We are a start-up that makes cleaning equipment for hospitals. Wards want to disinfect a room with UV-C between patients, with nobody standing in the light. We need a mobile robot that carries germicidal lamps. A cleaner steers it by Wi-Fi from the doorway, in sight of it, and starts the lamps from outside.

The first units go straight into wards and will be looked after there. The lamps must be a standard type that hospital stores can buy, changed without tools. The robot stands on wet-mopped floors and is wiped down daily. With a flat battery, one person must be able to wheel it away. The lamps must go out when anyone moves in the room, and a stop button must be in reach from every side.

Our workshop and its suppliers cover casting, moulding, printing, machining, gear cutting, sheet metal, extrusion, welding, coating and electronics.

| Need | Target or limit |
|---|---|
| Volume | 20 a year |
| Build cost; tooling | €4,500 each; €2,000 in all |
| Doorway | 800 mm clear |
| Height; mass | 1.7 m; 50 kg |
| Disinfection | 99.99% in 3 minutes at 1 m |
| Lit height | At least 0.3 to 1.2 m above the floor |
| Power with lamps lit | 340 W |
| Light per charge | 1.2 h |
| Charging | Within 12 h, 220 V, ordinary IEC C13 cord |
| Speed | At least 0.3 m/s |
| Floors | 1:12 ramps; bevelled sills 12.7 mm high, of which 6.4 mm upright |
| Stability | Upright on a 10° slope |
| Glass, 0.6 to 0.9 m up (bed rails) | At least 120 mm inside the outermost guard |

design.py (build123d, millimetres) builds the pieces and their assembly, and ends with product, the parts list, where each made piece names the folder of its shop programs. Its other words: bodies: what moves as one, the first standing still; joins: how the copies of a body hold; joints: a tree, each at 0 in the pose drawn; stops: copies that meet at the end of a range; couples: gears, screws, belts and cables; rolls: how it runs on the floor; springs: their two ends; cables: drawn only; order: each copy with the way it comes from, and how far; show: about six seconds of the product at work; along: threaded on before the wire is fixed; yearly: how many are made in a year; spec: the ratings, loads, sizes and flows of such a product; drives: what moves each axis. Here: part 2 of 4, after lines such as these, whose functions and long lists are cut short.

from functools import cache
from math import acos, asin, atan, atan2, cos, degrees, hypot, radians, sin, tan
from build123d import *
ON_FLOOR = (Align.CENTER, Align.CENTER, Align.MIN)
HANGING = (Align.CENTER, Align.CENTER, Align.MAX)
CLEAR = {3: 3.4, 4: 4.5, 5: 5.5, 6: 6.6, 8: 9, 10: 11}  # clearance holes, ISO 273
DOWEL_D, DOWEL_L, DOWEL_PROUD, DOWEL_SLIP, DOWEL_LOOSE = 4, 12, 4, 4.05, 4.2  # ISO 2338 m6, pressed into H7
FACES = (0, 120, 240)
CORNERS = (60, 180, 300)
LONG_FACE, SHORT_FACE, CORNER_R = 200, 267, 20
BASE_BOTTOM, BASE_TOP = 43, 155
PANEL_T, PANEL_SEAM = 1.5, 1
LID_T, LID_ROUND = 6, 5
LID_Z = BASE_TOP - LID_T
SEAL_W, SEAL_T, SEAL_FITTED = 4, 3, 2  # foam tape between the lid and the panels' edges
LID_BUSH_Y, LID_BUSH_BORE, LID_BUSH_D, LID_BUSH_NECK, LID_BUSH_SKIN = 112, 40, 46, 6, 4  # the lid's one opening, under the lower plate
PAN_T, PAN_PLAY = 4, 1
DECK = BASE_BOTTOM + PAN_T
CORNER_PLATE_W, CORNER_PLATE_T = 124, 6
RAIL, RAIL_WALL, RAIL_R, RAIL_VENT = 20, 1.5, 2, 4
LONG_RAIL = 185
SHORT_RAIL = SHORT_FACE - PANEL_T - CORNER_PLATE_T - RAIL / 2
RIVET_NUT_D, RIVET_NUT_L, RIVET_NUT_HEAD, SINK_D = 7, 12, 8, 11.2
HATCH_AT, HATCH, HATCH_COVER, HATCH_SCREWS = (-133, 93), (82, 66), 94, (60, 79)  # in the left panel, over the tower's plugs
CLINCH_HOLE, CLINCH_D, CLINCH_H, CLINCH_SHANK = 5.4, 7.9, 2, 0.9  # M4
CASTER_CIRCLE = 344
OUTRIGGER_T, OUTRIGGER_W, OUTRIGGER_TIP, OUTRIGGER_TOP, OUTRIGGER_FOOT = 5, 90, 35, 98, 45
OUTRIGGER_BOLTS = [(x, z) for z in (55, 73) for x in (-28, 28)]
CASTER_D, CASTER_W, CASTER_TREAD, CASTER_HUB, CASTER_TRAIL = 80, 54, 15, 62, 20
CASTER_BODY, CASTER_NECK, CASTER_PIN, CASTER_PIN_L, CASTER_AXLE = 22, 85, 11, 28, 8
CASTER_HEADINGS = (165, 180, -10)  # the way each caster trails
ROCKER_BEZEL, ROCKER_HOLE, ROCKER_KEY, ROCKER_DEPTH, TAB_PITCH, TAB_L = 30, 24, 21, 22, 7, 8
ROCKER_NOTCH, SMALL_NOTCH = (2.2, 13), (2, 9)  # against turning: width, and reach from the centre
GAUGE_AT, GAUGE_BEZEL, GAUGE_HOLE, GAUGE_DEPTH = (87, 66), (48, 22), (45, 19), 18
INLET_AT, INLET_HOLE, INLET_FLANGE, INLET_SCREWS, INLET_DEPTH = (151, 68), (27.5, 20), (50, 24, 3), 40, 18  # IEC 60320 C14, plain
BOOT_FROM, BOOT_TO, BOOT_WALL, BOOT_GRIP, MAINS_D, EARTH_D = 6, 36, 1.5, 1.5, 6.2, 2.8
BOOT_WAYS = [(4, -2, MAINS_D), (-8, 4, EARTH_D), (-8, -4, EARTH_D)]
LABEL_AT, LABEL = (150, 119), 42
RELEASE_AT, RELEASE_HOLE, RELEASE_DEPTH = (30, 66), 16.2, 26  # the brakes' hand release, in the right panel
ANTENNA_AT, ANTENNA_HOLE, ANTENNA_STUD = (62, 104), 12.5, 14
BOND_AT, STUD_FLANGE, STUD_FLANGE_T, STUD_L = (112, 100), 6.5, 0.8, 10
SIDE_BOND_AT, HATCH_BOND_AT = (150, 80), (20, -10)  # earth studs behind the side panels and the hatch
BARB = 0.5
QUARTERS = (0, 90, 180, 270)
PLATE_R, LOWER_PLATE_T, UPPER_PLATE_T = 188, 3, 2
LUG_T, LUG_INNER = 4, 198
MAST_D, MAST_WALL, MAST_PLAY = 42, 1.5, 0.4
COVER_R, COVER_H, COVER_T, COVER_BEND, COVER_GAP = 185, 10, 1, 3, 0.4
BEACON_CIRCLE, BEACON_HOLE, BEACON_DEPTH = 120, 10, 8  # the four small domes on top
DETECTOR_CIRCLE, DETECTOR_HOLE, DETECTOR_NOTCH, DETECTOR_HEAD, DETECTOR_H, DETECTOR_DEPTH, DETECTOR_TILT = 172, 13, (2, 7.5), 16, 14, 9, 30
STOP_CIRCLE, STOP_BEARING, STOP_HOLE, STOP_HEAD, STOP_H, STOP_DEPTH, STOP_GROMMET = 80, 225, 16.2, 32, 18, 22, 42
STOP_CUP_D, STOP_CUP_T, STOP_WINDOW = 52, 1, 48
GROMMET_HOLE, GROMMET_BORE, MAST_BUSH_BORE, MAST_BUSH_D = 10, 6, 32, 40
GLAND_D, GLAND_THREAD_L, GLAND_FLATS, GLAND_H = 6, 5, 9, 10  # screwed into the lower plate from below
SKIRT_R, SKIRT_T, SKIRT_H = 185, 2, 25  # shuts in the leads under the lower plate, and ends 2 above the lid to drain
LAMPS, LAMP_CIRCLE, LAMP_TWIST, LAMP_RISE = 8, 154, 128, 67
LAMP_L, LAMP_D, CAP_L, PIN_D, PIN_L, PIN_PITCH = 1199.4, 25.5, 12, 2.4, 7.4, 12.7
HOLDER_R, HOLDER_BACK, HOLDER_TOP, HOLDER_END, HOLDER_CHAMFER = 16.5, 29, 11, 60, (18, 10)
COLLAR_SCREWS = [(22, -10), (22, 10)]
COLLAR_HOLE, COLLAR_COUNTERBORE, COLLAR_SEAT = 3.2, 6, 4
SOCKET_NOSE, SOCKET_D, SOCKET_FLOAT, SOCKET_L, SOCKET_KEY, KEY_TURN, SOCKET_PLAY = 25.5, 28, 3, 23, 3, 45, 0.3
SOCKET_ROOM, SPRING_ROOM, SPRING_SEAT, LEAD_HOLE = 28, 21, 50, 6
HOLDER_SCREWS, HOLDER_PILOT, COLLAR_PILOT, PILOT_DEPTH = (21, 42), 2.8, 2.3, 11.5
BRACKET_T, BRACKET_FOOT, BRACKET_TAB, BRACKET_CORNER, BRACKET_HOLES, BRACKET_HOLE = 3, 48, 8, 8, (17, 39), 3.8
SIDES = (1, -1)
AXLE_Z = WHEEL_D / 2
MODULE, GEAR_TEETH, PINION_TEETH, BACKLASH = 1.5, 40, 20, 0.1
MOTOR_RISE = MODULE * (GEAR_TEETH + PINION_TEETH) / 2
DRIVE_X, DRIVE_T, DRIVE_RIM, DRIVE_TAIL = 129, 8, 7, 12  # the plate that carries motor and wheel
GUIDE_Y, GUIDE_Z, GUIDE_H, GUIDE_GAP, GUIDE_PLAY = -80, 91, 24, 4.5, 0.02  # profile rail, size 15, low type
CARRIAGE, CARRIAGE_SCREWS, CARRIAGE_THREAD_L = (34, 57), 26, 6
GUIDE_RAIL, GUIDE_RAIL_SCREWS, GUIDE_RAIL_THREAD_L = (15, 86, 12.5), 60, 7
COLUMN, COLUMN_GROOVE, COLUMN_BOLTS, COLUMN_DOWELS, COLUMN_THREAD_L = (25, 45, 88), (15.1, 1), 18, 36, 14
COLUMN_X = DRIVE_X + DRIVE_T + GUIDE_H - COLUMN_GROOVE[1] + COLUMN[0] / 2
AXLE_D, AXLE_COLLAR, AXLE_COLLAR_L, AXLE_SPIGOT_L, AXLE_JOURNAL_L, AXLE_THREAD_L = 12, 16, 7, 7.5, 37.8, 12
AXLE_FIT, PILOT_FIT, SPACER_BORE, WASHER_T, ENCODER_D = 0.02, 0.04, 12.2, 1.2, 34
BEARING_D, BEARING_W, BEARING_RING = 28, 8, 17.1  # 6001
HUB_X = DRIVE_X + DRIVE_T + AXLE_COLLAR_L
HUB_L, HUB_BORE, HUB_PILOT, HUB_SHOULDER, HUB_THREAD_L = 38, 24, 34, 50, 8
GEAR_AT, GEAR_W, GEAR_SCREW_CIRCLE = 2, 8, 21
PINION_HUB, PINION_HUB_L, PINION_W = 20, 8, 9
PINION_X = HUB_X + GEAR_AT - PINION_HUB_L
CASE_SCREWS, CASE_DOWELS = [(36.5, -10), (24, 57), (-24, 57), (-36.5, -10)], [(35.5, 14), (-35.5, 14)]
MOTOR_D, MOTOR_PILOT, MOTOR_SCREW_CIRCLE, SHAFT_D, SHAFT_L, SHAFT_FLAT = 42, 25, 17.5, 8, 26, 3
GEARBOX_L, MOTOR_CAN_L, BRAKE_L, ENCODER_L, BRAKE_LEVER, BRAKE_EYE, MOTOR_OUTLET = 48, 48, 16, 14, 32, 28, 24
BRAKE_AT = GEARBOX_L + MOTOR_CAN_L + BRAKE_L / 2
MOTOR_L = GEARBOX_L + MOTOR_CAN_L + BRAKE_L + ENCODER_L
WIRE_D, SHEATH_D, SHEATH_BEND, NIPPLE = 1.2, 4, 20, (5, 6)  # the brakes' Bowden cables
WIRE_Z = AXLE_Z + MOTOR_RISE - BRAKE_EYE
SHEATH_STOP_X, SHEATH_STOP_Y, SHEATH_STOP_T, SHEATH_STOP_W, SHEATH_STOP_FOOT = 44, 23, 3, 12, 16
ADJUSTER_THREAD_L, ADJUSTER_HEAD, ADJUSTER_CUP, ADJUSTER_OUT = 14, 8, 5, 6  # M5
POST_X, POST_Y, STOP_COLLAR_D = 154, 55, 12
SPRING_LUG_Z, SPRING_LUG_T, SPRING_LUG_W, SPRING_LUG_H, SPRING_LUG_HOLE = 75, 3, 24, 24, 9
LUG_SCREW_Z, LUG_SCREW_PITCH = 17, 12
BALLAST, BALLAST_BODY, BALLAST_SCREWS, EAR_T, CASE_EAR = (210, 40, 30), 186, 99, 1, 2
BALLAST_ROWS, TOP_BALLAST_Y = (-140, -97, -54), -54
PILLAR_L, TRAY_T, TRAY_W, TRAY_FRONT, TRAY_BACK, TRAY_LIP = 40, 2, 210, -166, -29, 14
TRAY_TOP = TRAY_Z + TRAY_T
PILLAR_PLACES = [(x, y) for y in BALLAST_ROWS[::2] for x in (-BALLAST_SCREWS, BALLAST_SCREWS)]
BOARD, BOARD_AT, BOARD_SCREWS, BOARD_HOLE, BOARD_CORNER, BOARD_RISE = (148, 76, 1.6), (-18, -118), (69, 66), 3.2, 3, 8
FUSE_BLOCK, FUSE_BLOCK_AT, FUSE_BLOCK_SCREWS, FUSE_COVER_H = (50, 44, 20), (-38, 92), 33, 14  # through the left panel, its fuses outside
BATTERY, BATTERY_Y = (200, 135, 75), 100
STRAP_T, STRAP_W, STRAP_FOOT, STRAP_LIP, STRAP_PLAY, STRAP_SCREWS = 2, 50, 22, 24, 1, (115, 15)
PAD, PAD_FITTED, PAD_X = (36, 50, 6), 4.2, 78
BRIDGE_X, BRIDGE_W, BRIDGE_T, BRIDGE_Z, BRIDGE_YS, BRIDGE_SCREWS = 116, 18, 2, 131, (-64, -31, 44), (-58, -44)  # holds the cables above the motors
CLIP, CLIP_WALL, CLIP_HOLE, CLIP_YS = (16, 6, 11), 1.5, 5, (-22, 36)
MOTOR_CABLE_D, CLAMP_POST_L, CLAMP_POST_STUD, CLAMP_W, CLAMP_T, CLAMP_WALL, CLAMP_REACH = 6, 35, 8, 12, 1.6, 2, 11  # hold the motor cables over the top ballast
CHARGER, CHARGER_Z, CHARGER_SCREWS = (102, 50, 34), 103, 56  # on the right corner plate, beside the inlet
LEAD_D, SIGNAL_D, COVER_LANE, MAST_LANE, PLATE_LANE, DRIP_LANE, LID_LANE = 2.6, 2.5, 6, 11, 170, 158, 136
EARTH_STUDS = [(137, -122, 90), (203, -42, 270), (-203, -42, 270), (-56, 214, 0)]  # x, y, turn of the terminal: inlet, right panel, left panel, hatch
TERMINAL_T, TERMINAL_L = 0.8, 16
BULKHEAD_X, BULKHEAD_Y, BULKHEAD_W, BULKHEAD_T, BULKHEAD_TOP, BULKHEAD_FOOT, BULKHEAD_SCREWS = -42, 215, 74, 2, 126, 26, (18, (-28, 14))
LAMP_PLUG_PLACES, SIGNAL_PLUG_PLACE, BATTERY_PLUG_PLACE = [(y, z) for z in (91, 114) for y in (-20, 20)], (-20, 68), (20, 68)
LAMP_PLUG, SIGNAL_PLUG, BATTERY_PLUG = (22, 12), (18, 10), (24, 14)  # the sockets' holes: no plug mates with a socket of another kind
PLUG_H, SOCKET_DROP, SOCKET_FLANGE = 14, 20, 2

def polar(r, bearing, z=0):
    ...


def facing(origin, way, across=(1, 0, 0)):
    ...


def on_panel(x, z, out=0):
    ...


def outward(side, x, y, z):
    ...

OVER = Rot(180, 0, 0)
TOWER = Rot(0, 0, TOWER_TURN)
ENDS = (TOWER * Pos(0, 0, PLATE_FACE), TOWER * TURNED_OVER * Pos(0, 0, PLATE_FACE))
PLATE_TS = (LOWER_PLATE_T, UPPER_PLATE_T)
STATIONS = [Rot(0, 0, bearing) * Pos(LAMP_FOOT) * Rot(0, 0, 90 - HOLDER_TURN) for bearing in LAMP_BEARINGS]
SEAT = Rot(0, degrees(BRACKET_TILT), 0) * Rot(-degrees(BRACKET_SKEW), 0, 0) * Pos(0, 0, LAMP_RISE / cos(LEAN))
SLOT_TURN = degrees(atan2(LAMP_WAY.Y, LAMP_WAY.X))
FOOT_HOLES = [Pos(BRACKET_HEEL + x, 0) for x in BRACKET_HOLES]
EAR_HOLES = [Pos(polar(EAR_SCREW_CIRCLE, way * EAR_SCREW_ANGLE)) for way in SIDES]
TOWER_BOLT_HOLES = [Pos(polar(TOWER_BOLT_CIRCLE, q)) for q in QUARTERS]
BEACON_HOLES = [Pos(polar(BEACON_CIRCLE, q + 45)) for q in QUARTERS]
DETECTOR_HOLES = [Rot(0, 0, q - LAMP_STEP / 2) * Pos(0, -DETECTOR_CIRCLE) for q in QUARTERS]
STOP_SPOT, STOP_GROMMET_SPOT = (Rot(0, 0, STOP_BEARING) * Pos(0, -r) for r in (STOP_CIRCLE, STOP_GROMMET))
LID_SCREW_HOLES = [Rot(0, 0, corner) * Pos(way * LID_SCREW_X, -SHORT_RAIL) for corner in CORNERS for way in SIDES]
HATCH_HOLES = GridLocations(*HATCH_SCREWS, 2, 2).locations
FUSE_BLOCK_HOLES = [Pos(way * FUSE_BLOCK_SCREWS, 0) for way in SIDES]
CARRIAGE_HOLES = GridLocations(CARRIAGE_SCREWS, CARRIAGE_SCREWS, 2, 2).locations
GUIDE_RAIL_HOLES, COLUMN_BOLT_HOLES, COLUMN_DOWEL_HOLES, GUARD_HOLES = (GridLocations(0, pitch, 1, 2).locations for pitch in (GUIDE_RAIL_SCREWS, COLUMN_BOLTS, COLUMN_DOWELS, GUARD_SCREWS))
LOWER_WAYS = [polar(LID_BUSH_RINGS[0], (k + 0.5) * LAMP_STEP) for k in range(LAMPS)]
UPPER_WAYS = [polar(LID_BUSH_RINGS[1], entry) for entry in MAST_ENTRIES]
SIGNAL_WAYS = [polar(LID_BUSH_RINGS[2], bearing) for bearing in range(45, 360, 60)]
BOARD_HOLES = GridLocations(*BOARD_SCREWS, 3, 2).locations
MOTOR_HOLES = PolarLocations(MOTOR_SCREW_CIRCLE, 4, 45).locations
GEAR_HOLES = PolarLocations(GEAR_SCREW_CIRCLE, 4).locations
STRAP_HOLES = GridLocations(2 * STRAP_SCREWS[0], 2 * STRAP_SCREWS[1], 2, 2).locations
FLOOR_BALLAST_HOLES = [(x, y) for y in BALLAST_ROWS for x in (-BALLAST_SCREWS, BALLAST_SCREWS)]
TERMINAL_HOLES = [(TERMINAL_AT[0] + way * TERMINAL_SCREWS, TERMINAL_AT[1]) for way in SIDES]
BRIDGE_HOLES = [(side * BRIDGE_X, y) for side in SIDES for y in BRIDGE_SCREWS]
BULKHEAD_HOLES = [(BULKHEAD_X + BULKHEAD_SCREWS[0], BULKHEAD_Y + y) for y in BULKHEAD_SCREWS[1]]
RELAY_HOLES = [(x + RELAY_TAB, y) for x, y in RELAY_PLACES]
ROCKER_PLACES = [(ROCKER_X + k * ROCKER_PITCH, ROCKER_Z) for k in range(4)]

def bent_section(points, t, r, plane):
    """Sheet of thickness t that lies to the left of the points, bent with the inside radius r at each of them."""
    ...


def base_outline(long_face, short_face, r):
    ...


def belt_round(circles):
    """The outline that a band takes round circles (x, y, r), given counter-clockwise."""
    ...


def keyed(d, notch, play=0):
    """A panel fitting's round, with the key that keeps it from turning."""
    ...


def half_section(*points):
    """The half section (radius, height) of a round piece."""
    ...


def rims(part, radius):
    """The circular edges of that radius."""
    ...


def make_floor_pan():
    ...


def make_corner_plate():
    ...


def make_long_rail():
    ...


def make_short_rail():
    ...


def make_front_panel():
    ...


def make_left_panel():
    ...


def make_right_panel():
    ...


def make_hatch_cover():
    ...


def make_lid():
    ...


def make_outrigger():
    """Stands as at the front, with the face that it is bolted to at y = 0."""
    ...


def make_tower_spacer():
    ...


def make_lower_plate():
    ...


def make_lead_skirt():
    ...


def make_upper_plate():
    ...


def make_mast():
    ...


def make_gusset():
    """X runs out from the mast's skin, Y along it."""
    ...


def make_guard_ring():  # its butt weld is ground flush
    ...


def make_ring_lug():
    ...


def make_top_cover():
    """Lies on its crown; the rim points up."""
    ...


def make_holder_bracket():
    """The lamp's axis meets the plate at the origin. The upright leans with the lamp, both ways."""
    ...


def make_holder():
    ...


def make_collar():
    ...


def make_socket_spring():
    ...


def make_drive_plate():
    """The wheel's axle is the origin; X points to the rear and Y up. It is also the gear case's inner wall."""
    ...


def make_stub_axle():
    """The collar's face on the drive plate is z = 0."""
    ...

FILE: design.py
# Carriers of the electrics

def make_tray():
    with BuildPart() as tray:
        path = [(TRAY_FRONT, -TRAY_LIP), (TRAY_FRONT, 0), (TRAY_BACK, 0), (TRAY_BACK, -TRAY_LIP)]
        extrude(bent_section(path, TRAY_T, TRAY_T, Plane.YZ), amount=TRAY_W / 2, both=True)
        with Locations(*PILLAR_PLACES, *RELAY_HOLES):
            Hole(CLEAR[4] / 2)
        with Locations(*[Pos(*BOARD_AT) * hole for hole in BOARD_HOLES]):
            Hole(CLEAR[3] / 2)
    return tray.part


def make_battery_strap():
    """A cross: two legs go down to the pan, two lips hold the battery fore and aft."""
    leg, lip, top = BATTERY[0] / 2 + STRAP_PLAY, BATTERY[1] / 2 + STRAP_PLAY, BATTERY[2] + PAD_FITTED
    path = [(-leg - STRAP_FOOT, 0), (-leg, 0), (-leg, top), (leg, top), (leg, 0), (leg + STRAP_FOOT, 0)]
    with BuildPart() as strap:
        extrude(bent_section(path, STRAP_T, STRAP_T, Plane.XZ), amount=STRAP_W / 2, both=True)
        extrude(bent_section([(-lip, top - STRAP_LIP), (-lip, top), (lip, top), (lip, top - STRAP_LIP)], STRAP_T, STRAP_T, Plane.YZ), amount=STRAP_W / 2, both=True)
        with Locations(*STRAP_HOLES):
            Hole(CLEAR[4] / 2)
    return strap.part


def make_cable_bridge():
    toe, leg, tip = BRIDGE_YS
    with BuildPart() as bridge:
        extrude(bent_section([(toe, DECK), (leg, DECK), (leg, BRIDGE_Z), (tip, BRIDGE_Z)], BRIDGE_T, BRIDGE_T, Plane.YZ), amount=BRIDGE_W / 2, both=True)
        with Locations(*[(0, y, DECK) for y in BRIDGE_SCREWS]):
            Hole(CLEAR[4] / 2, 2 * BRIDGE_T)
        with Locations(*[(0, y, BRIDGE_Z + BRIDGE_T) for y in CLIP_YS]):
            Hole(CLIP_HOLE / 2, BRIDGE_T)
    return bridge.part


def make_bulkhead():
    """Carries the sockets for tower and battery behind the hatch. They go in from its face at x = 0."""
    with BuildPart() as bulkhead:
        extrude(bent_section([(0, BULKHEAD_TOP), (0, DECK), (BULKHEAD_FOOT, DECK)], BULKHEAD_T, BULKHEAD_T, Plane.XZ), amount=BULKHEAD_W / 2, both=True)
        fillet(bulkhead.edges().filter_by(Axis.X).group_by(Axis.Z)[-1], 4)
        with BuildSketch(Plane.YZ):
            with Locations(*LAMP_PLUG_PLACES):
                RectangleRounded(*LAMP_PLUG, 1)
            with Locations(SIGNAL_PLUG_PLACE):
                RectangleRounded(*SIGNAL_PLUG, 1)
            with Locations(BATTERY_PLUG_PLACE):
                RectangleRounded(*BATTERY_PLUG, 1)
        extrude(amount=BULKHEAD_T, mode=Mode.SUBTRACT)
        with Locations(*[(BULKHEAD_SCREWS[0], y, DECK) for y in BULKHEAD_SCREWS[1]]):
            Hole(CLEAR[4] / 2)
    return bulkhead.part


def make_battery_pad():
    with BuildPart() as pad:
        with BuildSketch():
            RectangleRounded(*PAD[:2], 3)
        extrude(amount=PAD[2])
    return pad.part


def make_control_board():
    with BuildPart() as board:
        with BuildSketch():
            RectangleRounded(*BOARD[:2], BOARD_CORNER)
            with Locations(*BOARD_HOLES):
                Circle(BOARD_HOLE / 2, mode=Mode.SUBTRACT)
        extrude(amount=BOARD[2])
    return board.part


# Fasteners. A screw's origin is where its head bears; its shank points to -Z.

HEX_FLATS = {3: 5.5, 4: 7, 5: 8, 6: 10, 10: 16, 12: 18}
BUTTON_HEADS = {3: (5.7, 1.65, 2), 4: (7.6, 2.2, 2.5), 5: (9.5, 2.75, 3), 8: (14, 4.4, 5)}  # diameter, height, key


def hexagon(flats, z=0):
    with BuildSketch(Plane.XY.offset(z)) as outline:
        RegularPolygon(flats / 2, 6, major_radius=False)
    return outline.sketch


def shank(d, length):
    return [(0, -length), (0.39 * d, -length), (d / 2, 0.11 * d - length), (d / 2, 0)]


def domed_screw(d, length, head, high, tip):
    with BuildSketch(Plane.XZ) as section:
        with BuildLine():
            Polyline((0.22 * head, high), (0, high), *tip, (d / 2, 0), (head / 2, 0), (head / 2, 0.15 * high))
            RadiusArc((0.22 * head, high), (head / 2, 0.15 * high), 0.55 * head)
        make_face()
    return section.sketch


@cache
def make_button_screw(d, length):
    head, high, key = BUTTON_HEADS[d]
    with BuildPart() as screw:
        revolve(domed_screw(d, length, head, high, shank(d, length)[:3]), axis=Axis.Z)
        extrude(hexagon(key, high), amount=-0.6 * high, mode=Mode.SUBTRACT)
    return screw.part


def make_tapping_screw(d, length):
    head, high = 1.9 * d, 0.83 * d
    with BuildPart() as screw:
        revolve(domed_screw(d, length, head, high, [(0, -length), (0.1 * d, -length), (d / 2, 0.8 * d - length)]), axis=Axis.Z)
        with BuildSketch(Plane.XY.offset(high)):
            Rectangle(d, d / 4)
            Rectangle(d / 4, d)
        extrude(amount=-high / 2, mode=Mode.SUBTRACT)
    return screw.part


def make_sunk_screw(d, length, key):
    with BuildPart() as screw:
        revolve(half_section(*shank(d, length)[:3], (d / 2, (d - SINK_D) / 2), (SINK_D / 2, 0), (0, 0)), axis=Axis.Z)
        extrude(hexagon(key), amount=-0.4 * d, mode=Mode.SUBTRACT)
    return screw.part


def make_hex_bolt(d, length, high):
    with BuildPart() as bolt:
        revolve(half_section(*shank(d, length), (0, 0)), axis=Axis.Z)
        extrude(hexagon(HEX_FLATS[d]), amount=high)
    return bolt.part


def make_set_screw(d, length):
    with BuildPart() as screw:
        revolve(half_section(*shank(d, length), (0, 0)), axis=Axis.Z)
        extrude(hexagon(d / 2), amount=-d / 2, mode=Mode.SUBTRACT)
    return screw.part


def make_nut(d, flats, high, collar=0):
    with BuildPart() as nut:
        extrude(hexagon(flats), amount=high)
        Cylinder(0.46 * flats, high + collar, align=ON_FLOOR)
        Hole(d / 2)
    return nut.part


def make_dome_nut():
    with BuildPart() as nut:
        extrude(hexagon(HEX_FLATS[10]), amount=8)
        Cylinder(7.6, 20, align=ON_FLOOR)
        fillet(nut.edges().sort_by(Axis.Z)[-1], 7.3)
        Cylinder(10 / 2, 12, align=ON_FLOOR, mode=Mode.SUBTRACT)
    return nut.part


def make_ring(bore, outside, high):
    with BuildPart() as ring:
        Cylinder(outside / 2, high, align=ON_FLOOR)
        Hole(bore / 2)
    return ring.part


def make_dowel():
    with BuildPart() as dowel:
        Cylinder(DOWEL_D / 2, DOWEL_L, align=ON_FLOOR)
        chamfer(dowel.edges().filter_by(GeomType.CIRCLE), DOWEL_D / 10)
    return dowel.part


def make_standoff(d, length, stud):
    """Hexagonal; tapped at the top, with a stud below or tapped right through."""
    with BuildPart() as standoff:
        extrude(hexagon(HEX_FLATS[d]), amount=length)
        if stud:
            Cylinder(d / 2, stud, align=HANGING)
        with Locations((0, 0, length)):
            Cylinder(d / 2, 2 * d if stud else length, align=HANGING, mode=Mode.SUBTRACT)
    return standoff.part


def make_clinch_nut():
    with BuildPart() as nut:
        Cylinder(CLINCH_D / 2, CLINCH_H, align=ON_FLOOR)
        Cylinder(CLINCH_HOLE / 2, CLINCH_SHANK, align=HANGING)
        Hole(4 / 2)
    return nut.part


def make_rivet_nut():
    sink = (RIVET_NUT_HEAD - RIVET_NUT_D) / 2
    with BuildPart() as nut:
        revolve(half_section((2.5, 0), (2.5, -RIVET_NUT_L), (RIVET_NUT_D / 2, -RIVET_NUT_L), (RIVET_NUT_D / 2, -sink), (RIVET_NUT_HEAD / 2, 0)), axis=Axis.Z)
    return nut.part


# Bought units

def make_lamp_tube():
    with BuildPart() as tube:
        with Locations((0, 0, CAP_L)):
            Cylinder(LAMP_D / 2, LAMP_L - 2 * CAP_L, align=ON_FLOOR)
    return tube.part


def make_lamp_cap():  # G13
    with BuildPart() as cap:
        Cylinder(LAMP_D / 2, CAP_L, align=ON_FLOOR)
        fillet(cap.edges().sort_by(Axis.Z)[0], 1)
        with GridLocations(0, PIN_PITCH, 1, 2):
            Cylinder(PIN_D / 2, PIN_L, align=HANGING)
    return cap.part


def make_lamp_socket():  # G13
    with BuildPart() as socket:
        Cylinder(SOCKET_NOSE / 2, SOCKET_L, align=HANGING)
        with BuildSketch(Plane.XY.offset(-SOCKET_L)):
            Circle(SOCKET_D / 2)
            with Locations(Rot(0, 0, KEY_TURN)):
                Rectangle(SOCKET_D / 2 + SOCKET_KEY, SOCKET_KEY, align=(Align.MIN, Align.CENTER))
        extrude(amount=SOCKET_L - HOLDER_TOP - SOCKET_FLOAT)
        with BuildSketch():
            Circle((PIN_PITCH + PIN_D) / 2 + 0.02)
            Circle((PIN_PITCH - PIN_D) / 2 - 0.02, mode=Mode.SUBTRACT)
            with Locations(Rot(0, 0, SLOT_TURN) * Pos(-PIN_PITCH / 2, 0)):
                Rectangle(SOCKET_NOSE, PIN_D + 0.8, align=(Align.MIN, Align.CENTER))
        extrude(amount=-PIN_L - 0.6, mode=Mode.SUBTRACT)
    return socket.part


def make_grommet(t):
    bore, neck, lip = GROMMET_BORE / 2, GROMMET_HOLE / 2, GROMMET_HOLE / 2 + 1.5
    with BuildPart() as grommet:
        revolve(half_section((bore, 1.5), (bore, -t - 1.5), (neck - BARB, -t - 1.5), (neck + BARB, -t), (neck, -t), (neck, 0), (lip, 0), (lip, 1.5)), axis=Axis.Z)
    return grommet.part


def make_bush(bore, outside, length, flange, flange_t):
    """The flange stands on z = 0."""
    with BuildPart() as bush:
        Cylinder(flange / 2, flange_t, align=ON_FLOOR)
        Cylinder(outside / 2, length - flange_t, align=HANGING)
        Hole(bore / 2)
    return bush.part


def make_lead_gland():
    """Its thread stands on z = 0; the cap below draws a rubber cone onto the lead."""
    with BuildPart() as gland:
        Cylinder(GLAND_FLATS / 2 - 0.5, GLAND_H, align=HANGING)
        fillet(gland.edges().sort_by(Axis.Z)[0], 1.5)
        for z in (0, -4):
            extrude(hexagon(GLAND_FLATS, z), amount=-3)
        Cylinder(GLAND_D / 2, GLAND_THREAD_L, align=ON_FLOOR)
        Hole(LEAD_D / 2)
    return gland.part


def make_lid_bush():
    """Its skin closes round each lead."""
    with BuildPart() as bush:
        add(make_bush(LID_BUSH_BORE, LID_BUSH_D + 0.4, LID_BUSH_NECK + LID_T, LID_BUSH_D + 6, LID_BUSH_NECK))
        with BuildSketch(Plane.XY.offset(LID_BUSH_NECK)):
            Circle(LID_BUSH_D / 2)
            with Locations(*LOWER_WAYS, *UPPER_WAYS):
                Circle(LEAD_D / 2, mode=Mode.SUBTRACT)
            with Locations(*SIGNAL_WAYS):
                Circle(SIGNAL_D / 2, mode=Mode.SUBTRACT)
        extrude(amount=-LID_BUSH_SKIN)
    return bush.part


def make_caster_stem():
    with BuildPart() as stem:
        with Locations((0, 0, CASTER_NECK)):
            Cylinder(CASTER_PIN / 2, CASTER_PIN_L, align=HANGING)
            Cylinder(10 / 2, OUTRIGGER_TOP - CASTER_NECK + 10, align=ON_FLOOR)
        extrude(hexagon(17, CASTER_NECK), amount=OUTRIGGER_TOP - OUTRIGGER_T - CASTER_NECK)
    return stem.part


def make_caster_body():
    with BuildPart() as body:
        with BuildSketch(Plane.YZ), Locations((-CASTER_TRAIL, CASTER_D / 2)):
            Circle(CASTER_D / 2 - 1)
            with Locations((0, -12)):
                Rectangle(CASTER_D, CASTER_D, align=(Align.CENTER, Align.MAX), mode=Mode.SUBTRACT)
            Circle(CASTER_AXLE / 2 + 0.04, mode=Mode.SUBTRACT)
        extrude(amount=CASTER_BODY / 2, both=True)
        with Locations((0, 0, CASTER_NECK)):
            Cylinder(CASTER_BODY / 2 - 0.5, CASTER_PIN_L + 5, align=HANGING)
            Hole(CASTER_PIN / 2 + 0.04, CASTER_PIN_L)
    return body.part


def make_caster_wheels():
    with BuildPart() as wheels:
        with Locations(*[(0, 0, side * (CASTER_W - CASTER_TREAD) / 2) for side in SIDES]):
            Cylinder(CASTER_HUB / 2, CASTER_TREAD)
        Cylinder(CASTER_AXLE, CASTER_W - CASTER_TREAD)
        Cylinder(CASTER_AXLE, CASTER_BODY + 0.4, mode=Mode.SUBTRACT)
        Cylinder(CASTER_AXLE / 2, CASTER_W)
        with Locations(*[facing((0, 0, side * CASTER_W / 2), (0, 0, side)) for side in SIDES]):
            Cone(CASTER_HUB / 2 - 7, CASTER_HUB / 2 - 4, 1.5, align=HANGING, mode=Mode.SUBTRACT)
    return wheels.part


def make_tyre(bore, outside, width):
    with BuildPart() as tyre:
        Cylinder(outside / 2, width)
        fillet(tyre.edges().filter_by(GeomType.CIRCLE), 4)
        Hole(bore / 2)
    return tyre.part


def make_gearmotor():
    """From the face: gearbox, motor, brake and encoder. The cable's gland points up. The brake's release lever points down,
    is pulled toward the gearbox, and at rest holds its microswitch shut."""
    bore, pilot, r = SHAFT_D / 2 + 0.03, MOTOR_PILOT / 2 - 0.02, MOTOR_D / 2
    with BuildPart() as motor:
        revolve(half_section((0, -10), (bore, -10), (bore, 3), (pilot, 3), (pilot, 0), (r, 0), (r, -GEARBOX_L), (r - 1, -GEARBOX_L), (r - 1, ENCODER_L - MOTOR_L),
                             (ENCODER_D / 2, ENCODER_L - MOTOR_L), (ENCODER_D / 2, -MOTOR_L), (0, -MOTOR_L)), axis=Axis.Z)
        with Locations((0, 0, -BRAKE_AT)):
            Box(10, BRAKE_LEVER, 2, align=(Align.CENTER, Align.MAX, Align.CENTER))
            Box(12, MOTOR_OUTLET + 4, BRAKE_L - 2, align=(Align.CENTER, Align.MIN, Align.CENTER))
        with Locations((0, 2 - r, -BRAKE_AT - 1)):
            Box(13, 6, 6, align=(Align.CENTER, Align.MAX, Align.MAX))
        with Locations((0, -BRAKE_EYE, -BRAKE_AT)):
            Hole(WIRE_D, 2)
        with Locations(*MOTOR_HOLES):
            Hole(4 / 2, 8)
    return motor.part


def make_gearmotor_shaft():
    with BuildPart() as shaft:
        with Locations((0, 0, -10)):
            Cylinder(SHAFT_D / 2, SHAFT_L + 10, align=ON_FLOOR)
        with Locations((0, SHAFT_FLAT, 6)):
            Box(SHAFT_D, SHAFT_D, SHAFT_L, align=(Align.CENTER, Align.MIN, Align.MIN), mode=Mode.SUBTRACT)
    return shaft.part


def rail_section(play):
    """A profile rail with a raceway in each flank. Its foot is z = GUIDE_H, and its carriage's face z = 0."""
    wide, _, high = GUIDE_RAIL
    with BuildSketch(Plane.XZ) as section:
        with Locations((0, GUIDE_H - high / 2)):
            Rectangle(wide + 2 * play, high + 2 * play)
        with Locations(*[(way * wide / 2, GUIDE_H - high + 4) for way in SIDES]):
            Rectangle(3 - 2 * play, 3 - 2 * play, mode=Mode.SUBTRACT)
    return section.sketch


def make_guide_rail():
    with BuildPart() as guide:
        extrude(rail_section(0), amount=GUIDE_RAIL[1] / 2, both=True)
        with Locations(*[Pos(0, 0, GUIDE_H) * hole for hole in GUIDE_RAIL_HOLES]):
            Hole(5 / 2, GUIDE_RAIL_THREAD_L)
    return guide.part


def make_guide_carriage():
    with BuildPart() as carriage:
        Box(*CARRIAGE, GUIDE_H - GUIDE_GAP, align=ON_FLOOR)
        extrude(rail_section(GUIDE_PLAY), amount=CARRIAGE[1], both=True, mode=Mode.SUBTRACT)
        with Locations(*CARRIAGE_HOLES):
            Hole(4 / 2, CARRIAGE_THREAD_L)
    return carriage.part


def make_cable_adjuster():
    with BuildPart() as adjuster:
        add(make_hex_bolt(5, ADJUSTER_THREAD_L, ADJUSTER_HEAD))
        with Locations((0, 0, ADJUSTER_HEAD)):
            CounterBoreHole(1, SHEATH_D / 2 + 0.1, ADJUSTER_CUP)
    return adjuster.part


def make_cable_clamp():
    """A cushioned loop round a cable that runs along Y; its screw is the origin."""
    r = MOTOR_CABLE_D / 2 + CLAMP_WALL
    with BuildPart() as clamp:
        with BuildSketch(Plane.XZ):
            with Locations((CLAMP_REACH, 0)):
                Rectangle(CLAMP_REACH + CLAMP_W / 2, CLAMP_T, align=(Align.MAX, Align.MIN))
            with Locations((CLAMP_REACH, CLAMP_T / 2)):
                Circle(r)
                Circle(MOTOR_CABLE_D / 2, mode=Mode.SUBTRACT)
        extrude(amount=CLAMP_W / 2, both=True)
        Hole(CLEAR[4] / 2)
    return clamp.part


def barbs(across, t, wide=6):
    """Two catches that spring out behind a panel of thickness t; the section lies in XZ."""
    with BuildSketch(Plane.XZ.offset(-wide / 2)) as section:
        for way in SIDES:
            Polygon(*[(way * x, z) for x, z in ((across / 2 - 1, -t), (across / 2 - 1, -t - 5), (across / 2 + BARB, -t))[::way]], align=None)
    return section.sketch


def make_rocker_switch():
    with BuildPart() as switch:
        Cylinder(ROCKER_BEZEL / 2, 3, align=ON_FLOOR)
        fillet(switch.edges().sort_by(Axis.Z)[-1], 2)
        extrude(keyed(ROCKER_HOLE, ROCKER_NOTCH, 0.1), amount=-ROCKER_DEPTH)
        extrude(barbs(ROCKER_HOLE, PANEL_T, 4), amount=4, dir=(0, -1, 0))
        with Locations((0, 0, -ROCKER_DEPTH)), GridLocations(TAB_PITCH, 0, 3, 1):
            Box(0.8, 6.3, TAB_L, align=HANGING)
        with Locations((0, 0, -3)):
            Cylinder(ROCKER_KEY / 2, 6, align=ON_FLOOR, mode=Mode.SUBTRACT)
    return switch.part


def make_rocker_key():
    r = ROCKER_KEY / 2
    with BuildPart() as key:
        with BuildSketch(Plane.YZ):
            Polygon((-r, -3), (r, -3), (r, 3), (0, 4), (-r, 7.5), align=None)
        extrude(amount=r, both=True)
        Cylinder(r - 0.1, 20, mode=Mode.INTERSECT)
    return key.part


def make_battery_gauge():
    with BuildPart() as gauge:
        with BuildSketch():
            RectangleRounded(*GAUGE_BEZEL, 1.5)
        extrude(amount=2.5)
        with BuildSketch():
            RectangleRounded(GAUGE_HOLE[0] - 0.2, GAUGE_HOLE[1] - 0.2, 0.5)
        extrude(amount=-GAUGE_DEPTH)
        extrude(barbs(GAUGE_HOLE[0], PANEL_T), amount=6, dir=(0, -1, 0))
        with Locations((0, 0, 2)):
            Box(GAUGE_BEZEL[0] - 8, GAUGE_BEZEL[1] - 8, 1, align=ON_FLOOR, mode=Mode.SUBTRACT)
    return gauge.part

def make_mains_inlet():  # IEC 60320 C14
    wide, high, t = INLET_FLANGE
    with BuildPart() as inlet:
        ear, nose = (wide - INLET_SCREWS) / 2, INLET_HOLE[0] / 2 - 1
        extrude(belt_round([(INLET_SCREWS / 2, 0, ear), (nose, high / 2 - 3, 3), (-nose, high / 2 - 3, 3), (-INLET_SCREWS / 2, 0, ear), (-nose, 3 - high / 2, 3), (nose, 3 - high / 2, 3)]), amount=t, dir=(0, 0, 1))
        with BuildSketch():
            RectangleRounded(INLET_HOLE[0] - 0.3, INLET_HOLE[1] - 0.3, 2)
        extrude(amount=-INLET_DEPTH)
        with BuildSketch(Plane.XY.offset(t)) as mouth:
            Rectangle(24.5, 16.5)
            chamfer(mouth.vertices().group_by(Axis.Y)[-1], 5)
        extrude(amount=-17, mode=Mode.SUBTRACT)
        with Locations((-7, -2, t - 17), (7, -2, t - 17), (0, 2, t - 17)):
            Box(2, 4, 14, align=ON_FLOOR)
        with GridLocations(INLET_SCREWS, 0, 2, 1):
            Hole(CLEAR[3] / 2)
    return inlet.part


def make_inlet_boot():
    """Covers the inlet's tabs, and grips the three leads."""
    with BuildPart() as boot:
        with BuildSketch(Plane.XY.offset(-BOOT_FROM)):
            RectangleRounded(*(size - BOOT_GRIP + 2 * BOOT_WALL for size in INLET_HOLE), 2 + BOOT_WALL)
        extrude(amount=BOOT_FROM - BOOT_TO)
        with BuildSketch(Plane.XY.offset(-BOOT_FROM)):
            RectangleRounded(*(size - BOOT_GRIP for size in INLET_HOLE), 2)
        extrude(amount=BOOT_FROM + BOOT_WALL - BOOT_TO, mode=Mode.SUBTRACT)
        for x, y, d in BOOT_WAYS:
            with Locations((x, y)):
                Hole(d / 2)
    return boot.part


def make_label():
    with BuildPart() as label:
        Box(LABEL, LABEL, 0.3, align=ON_FLOOR)
    return label.part


def make_stop_button():
    r, head = STOP_HOLE / 2 - 0.1, STOP_HEAD / 2
    with BuildPart() as button:
        revolve(half_section((0, -STOP_DEPTH), (r, -STOP_DEPTH), (r, 0), (11, 0), (11, 4), (7, 4), (7, 9), (head, 9), (head, STOP_H), (0, STOP_H)), axis=Axis.Z)
        fillet(rims(button, head).sort_by(Axis.Z)[-1], 5)
        extrude(keyed(STOP_HOLE, SMALL_NOTCH, 0.15), amount=0.2 - STOP_CUP_T - UPPER_PLATE_T)
    return button.part


def make_stop_cup():
    """The button's yellow ground; it also shuts the window in the cover."""
    with BuildPart() as cup:
        Cylinder(STOP_CUP_D / 2, COVER_H - COVER_GAP, align=ON_FLOOR)
        with Locations((0, 0, STOP_CUP_T)):
            Cylinder(STOP_WINDOW / 2, COVER_H, align=ON_FLOOR, mode=Mode.SUBTRACT)
        extrude(keyed(STOP_HOLE, SMALL_NOTCH), amount=STOP_CUP_T, mode=Mode.SUBTRACT)
    return cup.part


def make_brake_release():
    """Pulled and turned, it holds both brakes off."""
    r = RELEASE_HOLE / 2 - 0.1
    with BuildPart() as knob:
        revolve(half_section((0, -RELEASE_DEPTH), (r, -RELEASE_DEPTH), (r, 0), (11, 0), (11, 4), (4, 4), (4, 14), (14, 14), (14, 22), (0, 22)), axis=Axis.Z)
        fillet(rims(knob, 14), 3)
        extrude(keyed(RELEASE_HOLE, SMALL_NOTCH, 0.15), amount=0.2 - PANEL_T)
    return knob.part


def make_fuse_block():
    with BuildPart() as block:
        Box(*FUSE_BLOCK, align=HANGING)
        with BuildSketch():
            RectangleRounded(2 * FUSE_BLOCK_SCREWS + 10, FUSE_BLOCK[1] + 10, 4)
            with Locations(*FUSE_BLOCK_HOLES):
                Circle(CLEAR[4] / 2, mode=Mode.SUBTRACT)
        extrude(amount=CASE_EAR)
        with BuildSketch(Plane.XY.offset(CASE_EAR)):
            RectangleRounded(*FUSE_BLOCK[:2], 4)
        extrude(amount=FUSE_COVER_H)
        fillet(block.edges().group_by(Axis.Z)[-1], 3)
    return block.part


def make_lid_seal():
    with BuildPart() as seal:
        with BuildSketch():
            add(base_outline(LONG_FACE, SHORT_FACE, CORNER_R))
            add(base_outline(LONG_FACE - SEAL_W, SHORT_FACE - SEAL_W, CORNER_R - SEAL_W), mode=Mode.SUBTRACT)
        extrude(amount=-SEAL_T)
    return seal.part


def make_antenna():
    with BuildPart() as antenna:
        Cylinder(23, 14, align=ON_FLOOR)
        fillet(antenna.edges().sort_by(Axis.Z)[-1], 6)
        Cylinder(12 / 2, ANTENNA_STUD, align=HANGING)
    return antenna.part


def make_warning_lamp():
    with BuildPart() as lamp:
        Cylinder(BEACON_HOLE / 2, 7, align=ON_FLOOR)
        fillet(lamp.edges().sort_by(Axis.Z)[-1], 4)
        Cylinder(BEACON_HOLE / 2 + 1.5, 1.5, align=ON_FLOOR)
        Cylinder(BEACON_HOLE / 2 - 0.1, BEACON_DEPTH, align=HANGING)
        extrude(barbs(BEACON_HOLE, COVER_T, 2), amount=2, dir=(0, -1, 0))
    return lamp.part


def make_motion_detector():
    """Its lens looks toward -Y and away from the plate; the back of the head shades it from the lamps."""
    with BuildPart() as detector:
        Cylinder(DETECTOR_HEAD / 2, DETECTOR_H, align=ON_FLOOR)
        fillet(detector.edges().sort_by(Axis.Z)[-1], 1)
        with Locations(Pos(0, -3.5, DETECTOR_H - 5.5) * Rot(90 - DETECTOR_TILT, 0, 0)):
            Box(2 * DETECTOR_HEAD, 2 * DETECTOR_HEAD, DETECTOR_HEAD, align=ON_FLOOR, mode=Mode.SUBTRACT)
            Cone(4.5, 2.5, 2, align=ON_FLOOR)
        extrude(keyed(DETECTOR_HOLE, DETECTOR_NOTCH, 0.1), amount=-DETECTOR_DEPTH)
        extrude(barbs(DETECTOR_HOLE, UPPER_PLATE_T, 3), amount=3, dir=(0, -1, 0))
    return detector.part


def plug_nose(hole, z):
    with BuildSketch(Plane.XY.offset(z)) as outline:
        Rectangle(hole[0] - 5, hole[1] - 4)
        chamfer(outline.vertices().group_by(Axis.X)[-1 if hole == LAMP_PLUG else 0].sort_by(Axis.Y)[-1], 3)  # the key
    return outline.sketch


def make_socket(hole):
    with BuildPart() as socket:
        Box(hole[0] + 4, hole[1] + 4, SOCKET_FLANGE, align=ON_FLOOR)
        with BuildSketch():
            RectangleRounded(hole[0] - 0.2, hole[1] - 0.2, 1)
        extrude(amount=-SOCKET_DROP)
        extrude(barbs(hole[0], BULKHEAD_T, 4), amount=4, dir=(0, -1, 0))
        extrude(plug_nose(hole, SOCKET_FLANGE), amount=-8, mode=Mode.SUBTRACT)
        Box(hole[0] - 5 + 2 * BARB + 0.2, 2.4, 6, align=HANGING, mode=Mode.SUBTRACT)  # the latch's windows
    return socket.part


def make_plug(hole):
    with BuildPart() as plug:
        Box(*hole, PLUG_H, align=ON_FLOOR)
        extrude(plug_nose(hole, 0), amount=-7)
        extrude(barbs(hole[0] - 5, 2, 2), amount=2, dir=(0, -1, 0))
    return plug.part


def make_cased_unit(size, screws, ear_t=CASE_EAR, ear_w=12):
    """A case with flat ears for M4 screws at these places along X."""
    with BuildPart() as unit:
        Box(*size, align=ON_FLOOR)
        chamfer(unit.edges().group_by(Axis.Z)[-1], 1.5)
        for x in screws:
            Box(abs(x) + 6, ear_w, ear_t, align=(Align.MIN if x > 0 else Align.MAX, Align.CENTER, Align.MIN))
            with Locations((x, 0)):
                Hole(CLEAR[4] / 2)
    return unit.part


def make_battery():
    with BuildPart() as battery:
        Box(*BATTERY, align=ON_FLOOR)
        fillet(battery.edges().filter_by(Axis.Z), 5)
    return battery.part


def make_weld_stud():  # ISO 13918 PT M5
    with BuildPart() as stud:
        Cylinder(STUD_FLANGE / 2, STUD_FLANGE_T, align=ON_FLOOR)
        Cylinder(5 / 2, STUD_L, align=ON_FLOOR)
    return stud.part


def make_cable_clip():
    """A latched frame on a barbed stud."""
    with BuildPart() as clip:
        Box(CLIP[0] + 2 * CLIP_WALL, CLIP[1], CLIP[2] + 2 * CLIP_WALL, align=ON_FLOOR)
        with Locations((0, 0, CLIP_WALL)):
            Box(*CLIP, align=ON_FLOOR, mode=Mode.SUBTRACT)
        neck = CLIP_HOLE / 2 - 0.1
        revolve(half_section((0, 0), (0, -BRIDGE_T - 2.5), (neck - BARB, -BRIDGE_T - 2.5), (neck + BARB, -BRIDGE_T), (neck, -BRIDGE_T), (neck, 0)), axis=Axis.Z)
    return clip.part


def make_ring_terminal():
    with BuildPart() as terminal:
        Cylinder(5, TERMINAL_T, align=ON_FLOOR)
        Box(TERMINAL_L, 4, TERMINAL_T, align=(Align.MAX, Align.CENTER, Align.MIN))
        with Locations((-TERMINAL_L, 0)):
            Box(7, 4, 4, align=(Align.MIN, Align.CENTER, Align.MIN))
        Hole(5.3 / 2)
    return terminal.part


# Where the copies stand

def each(frames, *places):
    return [frame * place for frame in frames for place in places]


def at_height(z, spots):
    return [Pos(0, 0, z) * (spot if isinstance(spot, Location) else Pos(*spot)) for spot in spots]


ON_FACES, ON_CORNERS = [Rot(0, 0, face) for face in FACES], [Rot(0, 0, corner) for corner in CORNERS]
RAIL_Z = LID_Z - RAIL / 2
OUTRIGGER_BOLT_PLACES = each(ON_CORNERS, *[facing((x, -SHORT_FACE - OUTRIGGER_T, z), (0, -1, 0)) for x, z in OUTRIGGER_BOLTS])
CASTERS = [Pos(polar(CASTER_CIRCLE, corner)) * Rot(0, 0, heading) for corner, heading in zip(CORNERS, CASTER_HEADINGS)]
CASTER_AXLES = each(CASTERS, outward(1, 0, -CASTER_TRAIL, CASTER_D / 2))
ROCKERS = [on_panel(*place) for place in ROCKER_PLACES]
INLET_SCREW_PLACES = [on_panel(INLET_AT[0] + way * INLET_SCREWS / 2, INLET_AT[1], INLET_FLANGE[2]) for way in SIDES]
INLET = on_panel(*INLET_AT)
RELEASE, ANTENNA = each(ON_FACES[1:2], on_panel(*RELEASE_AT), on_panel(*ANTENNA_AT))
HATCH_PLACE, FUSES = each(ON_FACES[2:], on_panel(*HATCH_AT), on_panel(*FUSE_BLOCK_AT))
BEHIND_PANEL = Pos(0, 0, -PANEL_T) * OVER
CLINCH_NUTS = each(each([HATCH_PLACE], *HATCH_HOLES) + each([FUSES], *FUSE_BLOCK_HOLES), BEHIND_PANEL)
PANEL_SCREW_PLACES = each([HATCH_PLACE], *at_height(PANEL_T, HATCH_HOLES)) + each([FUSES], *at_height(CASE_EAR, FUSE_BLOCK_HOLES))
INLET_NUT_PLACES = each(INLET_SCREW_PLACES, Pos(0, 0, -INLET_FLANGE[2]) * BEHIND_PANEL)
BONDS = each([on_panel(*BOND_AT), *[face * on_panel(-side * SIDE_BOND_AT[0], SIDE_BOND_AT[1]) for face, side in zip(ON_FACES[1:], SIDES)], HATCH_PLACE * Pos(*HATCH_BOND_AT, PANEL_T)], BEHIND_PANEL)
PAN_TERMINALS = [Pos(x, y, DECK) * Rot(0, 0, turn) for x, y, turn in EARTH_STUDS]
PANEL_TERMINALS = [bond * Pos(0, 0, STUD_FLANGE_T) * Rot(0, 0, turn) for bond, turn in zip(BONDS, (180, 90, 90, 90))]
EARTH_TERMINALS = PAN_TERMINALS + PANEL_TERMINALS
LID_SCREW_PLACES = at_height(BASE_TOP, LID_SCREW_HOLES)
SPACERS = at_height(BASE_TOP, each([TOWER], *TOWER_BOLT_HOLES))
SPACER_BOLT_PLACES = each(SPACERS, Pos(0, 0, -LID_T) * OVER)
TOWER_BOLT_PLACES = each(ENDS[:1], *TOWER_BOLT_HOLES)
SOCKETS = [facing((BULKHEAD_X, BULKHEAD_Y + y, z), (-1, 0, 0), (0, -1, 0)) for y, z in (*LAMP_PLUG_PLACES, BATTERY_PLUG_PLACE, SIGNAL_PLUG_PLACE)]
PLUGS = each(SOCKETS, Pos(0, 0, SOCKET_FLANGE))

BACKS = [end * Pos(0, 0, -t) for end, t in zip(ENDS, PLATE_TS)]  # the plates' outer faces
ON_QUARTERS = [Rot(0, 0, q) for q in QUARTERS]
GUSSETS = each(each(ENDS, *ON_QUARTERS), facing((MAST_D / 2, 0, 0), (0, -1, 0)))
LUGS = each(each(BACKS, *ON_QUARTERS), Pos(0, 0, -LUG_T))
LUG_SCREW_PLACES = each(each(ENDS, *ON_QUARTERS), *EAR_HOLES)
BRACKETS = each(ENDS, *STATIONS)
GLANDS = each(BACKS[:1], *STATIONS)
BRACKET_SCREW_PLACES = each(each(BACKS, *STATIONS), *[hole * OVER for hole in FOOT_HOLES])
HOLDERS = each(BRACKETS, SEAT)
HOLDER_SCREW_PLACES = each(HOLDERS, *[outward(1, HOLDER_BACK + BRACKET_T, 0, -drop) for drop in HOLDER_SCREWS])
COLLAR_SCREW_PLACES = each(HOLDERS, *[Pos(x, y, COLLAR_SEAT - HOLDER_TOP) for x, y in COLLAR_SCREWS])
LAMP_ENDS = each(HOLDERS, Rot(0, 0, SLOT_TURN))
PARTNER = [LAMPS + (-3 - k) % LAMPS for k in range(LAMPS)]  # the upper holder of each lamp
COVER = BACKS[1] * Pos(0, 0, -COVER_H - COVER_T)
COVER_SCREW_PLACES = each([COVER], *[hole * OVER for hole in TOWER_BOLT_HOLES])
STANDOFF_SCREW_PLACES = each(ENDS[1:], *TOWER_BOLT_HOLES)
BEACONS = each([COVER], *[hole * OVER for hole in BEACON_HOLES])
DETECTORS = each(ENDS[1:], *DETECTOR_HOLES)
STOP_CUP = BACKS[1] * STOP_SPOT * Rot(0, 180, 0)
STOP_BUTTON = STOP_CUP * Pos(0, 0, STOP_CUP_T)

AXLES = [outward(side, DRIVE_X + DRIVE_T, 0, AXLE_Z) for side in SIDES]
AXLE_ENDS = each(AXLES, Pos(0, 0, AXLE_COLLAR_L + HUB_L), Pos(0, 0, -DRIVE_T) * OVER)
HUBS = [outward(side, HUB_X, 0, AXLE_Z) for side in SIDES]
CASE_SCREW_PLACES = each(AXLES, *[Pos(*screw, -DRIVE_T) * OVER for screw in CASE_SCREWS])
BEARINGS = each(HUBS, Pos(0, 0, 0), Pos(0, 0, HUB_L - BEARING_W))
GEAR_SCREW_PLACES = each(HUBS, *[Pos(0, 0, GEAR_AT) * hole * OVER for hole in GEAR_HOLES])
MOTORS = [outward(side, DRIVE_X, 0, AXLE_Z + MOTOR_RISE) for side in SIDES]
MOTOR_SCREW_PLACES = each(MOTORS, *at_height(DRIVE_T, MOTOR_HOLES))
SHAFTS = each(MOTORS, Rot(0, 0, 180 / PINION_TEETH))
PINIONS = each(SHAFTS, Pos(0, 0, PINION_X - DRIVE_X))
SET_SCREW_PLACES = each(PINIONS, facing((0, SHAFT_FLAT + 6, PINION_HUB_L / 2), (0, 1, 0)))
GUIDES = [outward(side, DRIVE_X + DRIVE_T, GUIDE_Y, GUIDE_Z) for side in SIDES]
CARRIAGE_SCREW_PLACES = each(GUIDES, *[hole * OVER for hole in at_height(-DRIVE_T, CARRIAGE_HOLES)])
GUIDE_SCREW_PLACES = each(GUIDES, *at_height(GUIDE_H - COLUMN_GROOVE[1] + COLUMN[0], GUIDE_RAIL_HOLES))
COLUMNS = [Pos(side * COLUMN_X, GUIDE_Y, DECK) * Rot(0, 0, 90 - 90 * side) for side in SIDES]
COLUMN_BOLT_PLACES = each(COLUMNS, *[hole * OVER for hole in at_height(-PAN_T, COLUMN_BOLT_HOLES)])
DOWELS = each(AXLES, *at_height(DOWEL_PROUD - DOWEL_L, CASE_DOWELS)) + each(COLUMNS, *at_height(-DOWEL_PROUD, COLUMN_DOWEL_HOLES))
ADJUSTER_NUTS = [outward(side, SHEATH_STOP_X + SHEATH_STOP_T, 0, WIRE_Z) for side in SIDES]
ADJUSTERS = each(ADJUSTER_NUTS, Pos(0, 0, ADJUSTER_OUT))
NIPPLES = each(MOTORS, Pos(0, -BRAKE_EYE, -BRAKE_AT - 1) * OVER)
SPRING_LUGS = [Pos(side * (DRIVE_X + DRIVE_T), POST_Y, SPRING_LUG_Z) * Rot(0, 0, 90 - 90 * side) for side in SIDES]
SPRING_LUG_SCREW_PLACES = each(SPRING_LUGS, *[outward(-1, DRIVE_T + SHEATH_STOP_T, way * LUG_SCREW_PITCH / 2, LUG_SCREW_Z) for way in SIDES])
POSTS = [(side * POST_X, POST_Y) for side in SIDES]

BALLASTS = [Pos(0, y, DECK) for y in BALLAST_ROWS] + [Pos(0, TOP_BALLAST_Y, TRAY_TOP)]
BALLAST_SCREW_PLACES = at_height(DECK + EAR_T, FLOOR_BALLAST_HOLES[2:4])
CLAMP_POSTS = [Pos(side * BALLAST_SCREWS, TOP_BALLAST_Y, TRAY_TOP + EAR_T) * Rot(0, 0, 90 + 90 * side) for side in SIDES]
CLAMPS = at_height(CLAMP_POST_L, CLAMP_POSTS)
TRAY_SCREW_PLACES = at_height(TRAY_TOP, PILLAR_PLACES[:2]) + at_height(CLAMP_T, CLAMPS)
BOARD_STANDOFFS = each([Pos(*BOARD_AT, TRAY_TOP)], *BOARD_HOLES)
BOARD_SCREW_PLACES = at_height(BOARD_RISE + BOARD[2], BOARD_STANDOFFS)
DECK_SCREW_PLACES = [*at_height(DECK + CASE_EAR, TERMINAL_HOLES), *each([Pos(0, BATTERY_Y, DECK + STRAP_T)], *STRAP_HOLES),
                     *at_height(DECK + BRIDGE_T, BRIDGE_HOLES), *at_height(DECK + BULKHEAD_T, BULKHEAD_HOLES)]
RELAY_SCREW_PLACES = at_height(TRAY_TOP + CASE_EAR, RELAY_HOLES)
CHARGER_PLACE = ON_CORNERS[0] * facing((0, PANEL_T + CORNER_PLATE_T - SHORT_FACE, CHARGER_Z), (0, 1, 0), (-1, 0, 0))
CHARGER_SCREW_PLACES = each([CHARGER_PLACE], *[Pos(way * CHARGER_SCREWS, 0, CASE_EAR) for way in SIDES])
CLIPS = [Pos(side * BRIDGE_X, y, BRIDGE_Z + BRIDGE_T) for side in SIDES for y in CLIP_YS]

if __name__ == "__main__":
    m4x6, m4x8, m4x12, m4x14 = (make_button_screw(4, length) for length in (6, 8, 12, 14))
    ballast = make_cased_unit((BALLAST_BODY, *BALLAST[1:]), (-BALLAST_SCREWS, BALLAST_SCREWS), EAR_T, BALLAST[1])
    m3x6, m3_nut, rocker_key = make_button_screw(3, 6), make_nut(3, HEX_FLATS[3], 2.4), make_rocker_key()

    def placed(places, piece):
        return [place * piece for place in places]

    assembly = Compound(children=[
        Pos(0, 0, BASE_BOTTOM) * make_floor_pan(),  # Floor pan-1
        *placed(each(ON_CORNERS, facing((0, PANEL_T + CORNER_PLATE_T - SHORT_FACE, DECK), (0, -1, 0))), make_corner_plate()),  # Corner plate
        *placed(each(ON_CORNERS, Pos(0, -SHORT_RAIL, RAIL_Z)), make_short_rail()),  # Short rail
        *placed(each(ON_FACES, Pos(0, -LONG_RAIL, RAIL_Z)), make_long_rail()),  # Long rail
        *placed(at_height(LID_Z, LID_SCREW_HOLES), make_rivet_nut()),  # Rivet nut
        ON_FACES[0] * make_front_panel(),  # Front panel-1
        ON_FACES[1] * make_right_panel(),  # Right panel-1
        ON_FACES[2] * make_left_panel(),  # Left panel-1
        *placed(CLINCH_NUTS, make_clinch_nut()),  # Clinch nut
        HATCH_PLACE * make_hatch_cover(),  # Hatch cover-1
        *placed(PANEL_SCREW_PLACES, m4x6),  # Panel screw
        Pos(0, 0, LID_Z) * make_lid(),  # Lid-1
        Pos(0, 0, LID_Z) * make_lid_seal(),  # Lid seal-1
        Pos(0, LID_BUSH_Y, BASE_TOP) * make_lid_bush(),  # Lid bush-1
        *placed(LID_SCREW_PLACES, make_sunk_screw(5, 16, 3)),  # Lid screw, thread lock
        *placed(each(ON_CORNERS, Pos(0, -SHORT_FACE)), make_outrigger()),  # Outrigger
        *placed(OUTRIGGER_BOLT_PLACES, make_hex_bolt(6, 16, 4)),  # Outrigger bolt, thread lock
        *placed(CASTERS, make_caster_stem()),  # Caster stem
        *placed(CASTERS, make_caster_body()),  # Caster body
        *placed(CASTER_AXLES, make_caster_wheels()),  # Caster wheels
        *placed(each(CASTER_AXLES, *[Pos(0, 0, side * (CASTER_W - CASTER_TREAD) / 2) for side in SIDES]), make_tyre(CASTER_HUB, CASTER_D, CASTER_TREAD)),  # Caster tyre
        *placed(at_height(OUTRIGGER_TOP, CASTERS), make_dome_nut()),  # Dome nut, thread lock
        *placed(ROCKERS[:2], make_rocker_switch()),  # Lit rocker switch
        *placed(ROCKERS[:2], rocker_key),  # Red rocker
        ROCKERS[2] * make_rocker_switch(),  # Rocker switch-1
        ROCKERS[2] * rocker_key,  # Black rocker-1
        ROCKERS[3] * make_rocker_switch(),  # Reset switch-1
        ROCKERS[3] * rocker_key,  # Reset rocker-1
        on_panel(*GAUGE_AT) * make_battery_gauge(),  # Battery gauge-1
        INLET * make_mains_inlet(),  # Mains inlet-1
        INLET * make_inlet_boot(),  # Inlet boot-1
        *placed(INLET_SCREW_PLACES, make_button_screw(3, 8)),  # Inlet screw
        *placed(INLET_NUT_PLACES, m3_nut),  # Inlet nut, thread lock
        on_panel(*LABEL_AT) * make_label(),  # Label-1
        STOP_BUTTON * make_stop_button(),  # Emergency stop button-1
        STOP_CUP * make_stop_cup(),  # Stop button cup-1
        STOP_CUP * Pos(0, 0, -UPPER_PLATE_T) * OVER * make_nut(16, 19, 3),  # Panel nut-1
        RELEASE * make_brake_release(),  # Brake release knob-1
        RELEASE * BEHIND_PANEL * make_nut(16, 19, 3),  # Panel nut-2
        ANTENNA * make_antenna(),  # Antenna-1
        ANTENNA * BEHIND_PANEL * make_nut(12, HEX_FLATS[12], 6),  # Antenna nut-1
        *placed(SPACERS, make_tower_spacer()),  # Tower spacer
        *placed(SPACER_BOLT_PLACES, make_button_screw(8, 16)),  # Spacer bolt, thread lock
        *placed(TOWER_BOLT_PLACES, make_button_screw(8, 16)),  # Tower bolt, thread lock
        Pos(BULKHEAD_X, BULKHEAD_Y) * make_bulkhead(),  # Bulkhead-1
        *placed(SOCKETS[:-2], make_socket(LAMP_PLUG)),  # Tower socket
        *placed(PLUGS[:-2], make_plug(LAMP_PLUG)),  # Tower plug
        SOCKETS[-1] * make_socket(SIGNAL_PLUG),  # Signal socket-1
        PLUGS[-1] * make_plug(SIGNAL_PLUG),  # Signal plug-1
        SOCKETS[-2] * make_socket(BATTERY_PLUG),  # Battery socket-1
        PLUGS[-2] * make_plug(BATTERY_PLUG),  # Battery plug-1
        ENDS[0] * make_lower_plate(),  # Lower plate-1
        BACKS[0] * Pos(0, 0, -SKIRT_H / 2) * make_lead_skirt(),  # Lead skirt-1
        ENDS[1] * make_upper_plate(),  # Upper plate-1
        BACKS[0] * make_mast(),  # Mast-1
        *placed(GUSSETS, make_gusset()),  # Gusset
        *placed(each(BACKS, OVER), make_bush(MAST_BUSH_BORE, MAST_BUSH_D, 12, MAST_D + 4, 1.5)),  # Mast bush
        *placed(each(BACKS, Pos(0, 0, -LUG_T / 2)), make_guard_ring()),  # Guard ring
        *placed(LUGS, make_ring_lug()),  # Ring lug
        *placed(LUG_SCREW_PLACES[:8], m4x8),  # Lower ring screw, thread lock
        *placed(LUG_SCREW_PLACES[8:], m4x6),  # Upper ring screw, thread lock
        *placed(BRACKETS, make_holder_bracket()),  # Holder bracket
        *placed(BRACKET_SCREW_PLACES, m3x6),  # Bracket screw, thread lock
        *placed(HOLDERS, make_holder()),  # Holder
        *placed(HOLDER_SCREW_PLACES, make_tapping_screw(3.5, 13)),  # Holder screw
        *placed(each(HOLDERS, Pos(0, 0, -SPRING_SEAT)), make_socket_spring()),  # Socket spring
        *placed(HOLDERS, make_lamp_socket()),  # Lamp socket
        *placed(each(HOLDERS, Pos(0, 0, -HOLDER_TOP)), make_collar()),  # Collar
        *placed(COLLAR_SCREW_PLACES, make_tapping_screw(2.9, 13)),  # Collar screw
        *placed(GLANDS, make_lead_gland()),  # Lead gland
        *placed([*BRACKETS[LAMPS:], ENDS[1] * STOP_GROMMET_SPOT], make_grommet(UPPER_PLATE_T)),  # Upper grommet
        *placed(LAMP_ENDS[:LAMPS], make_lamp_tube()),  # UV lamp
        *placed(LAMP_ENDS, make_lamp_cap()),  # Lamp cap
        COVER * make_top_cover(),  # Top cover-1
        *placed(each(BACKS[1:], *[hole * OVER for hole in TOWER_BOLT_HOLES]), make_standoff(4, COVER_H, 0)),  # Cover standoff
        *placed(STANDOFF_SCREW_PLACES + COVER_SCREW_PLACES, m4x6),  # Cover screw, thread lock
        *placed(BEACONS, make_warning_lamp()),  # Warning lamp
        *placed(DETECTORS, make_motion_detector()),  # Motion detector
        *placed([facing((side * (DRIVE_X + DRIVE_T / 2) - DRIVE_T / 2, 0, AXLE_Z), (1, 0, 0), (0, 1, 0)) for side in SIDES], make_drive_plate()),  # Drive plate
        *placed(AXLES, make_stub_axle()),  # Stub axle
        *placed(AXLE_ENDS, make_ring(5.3, 15, WASHER_T)),  # Axle washer
        *placed(each(AXLE_ENDS, Pos(0, 0, WASHER_T)), make_button_screw(5, 10)),  # Axle screw, thread lock
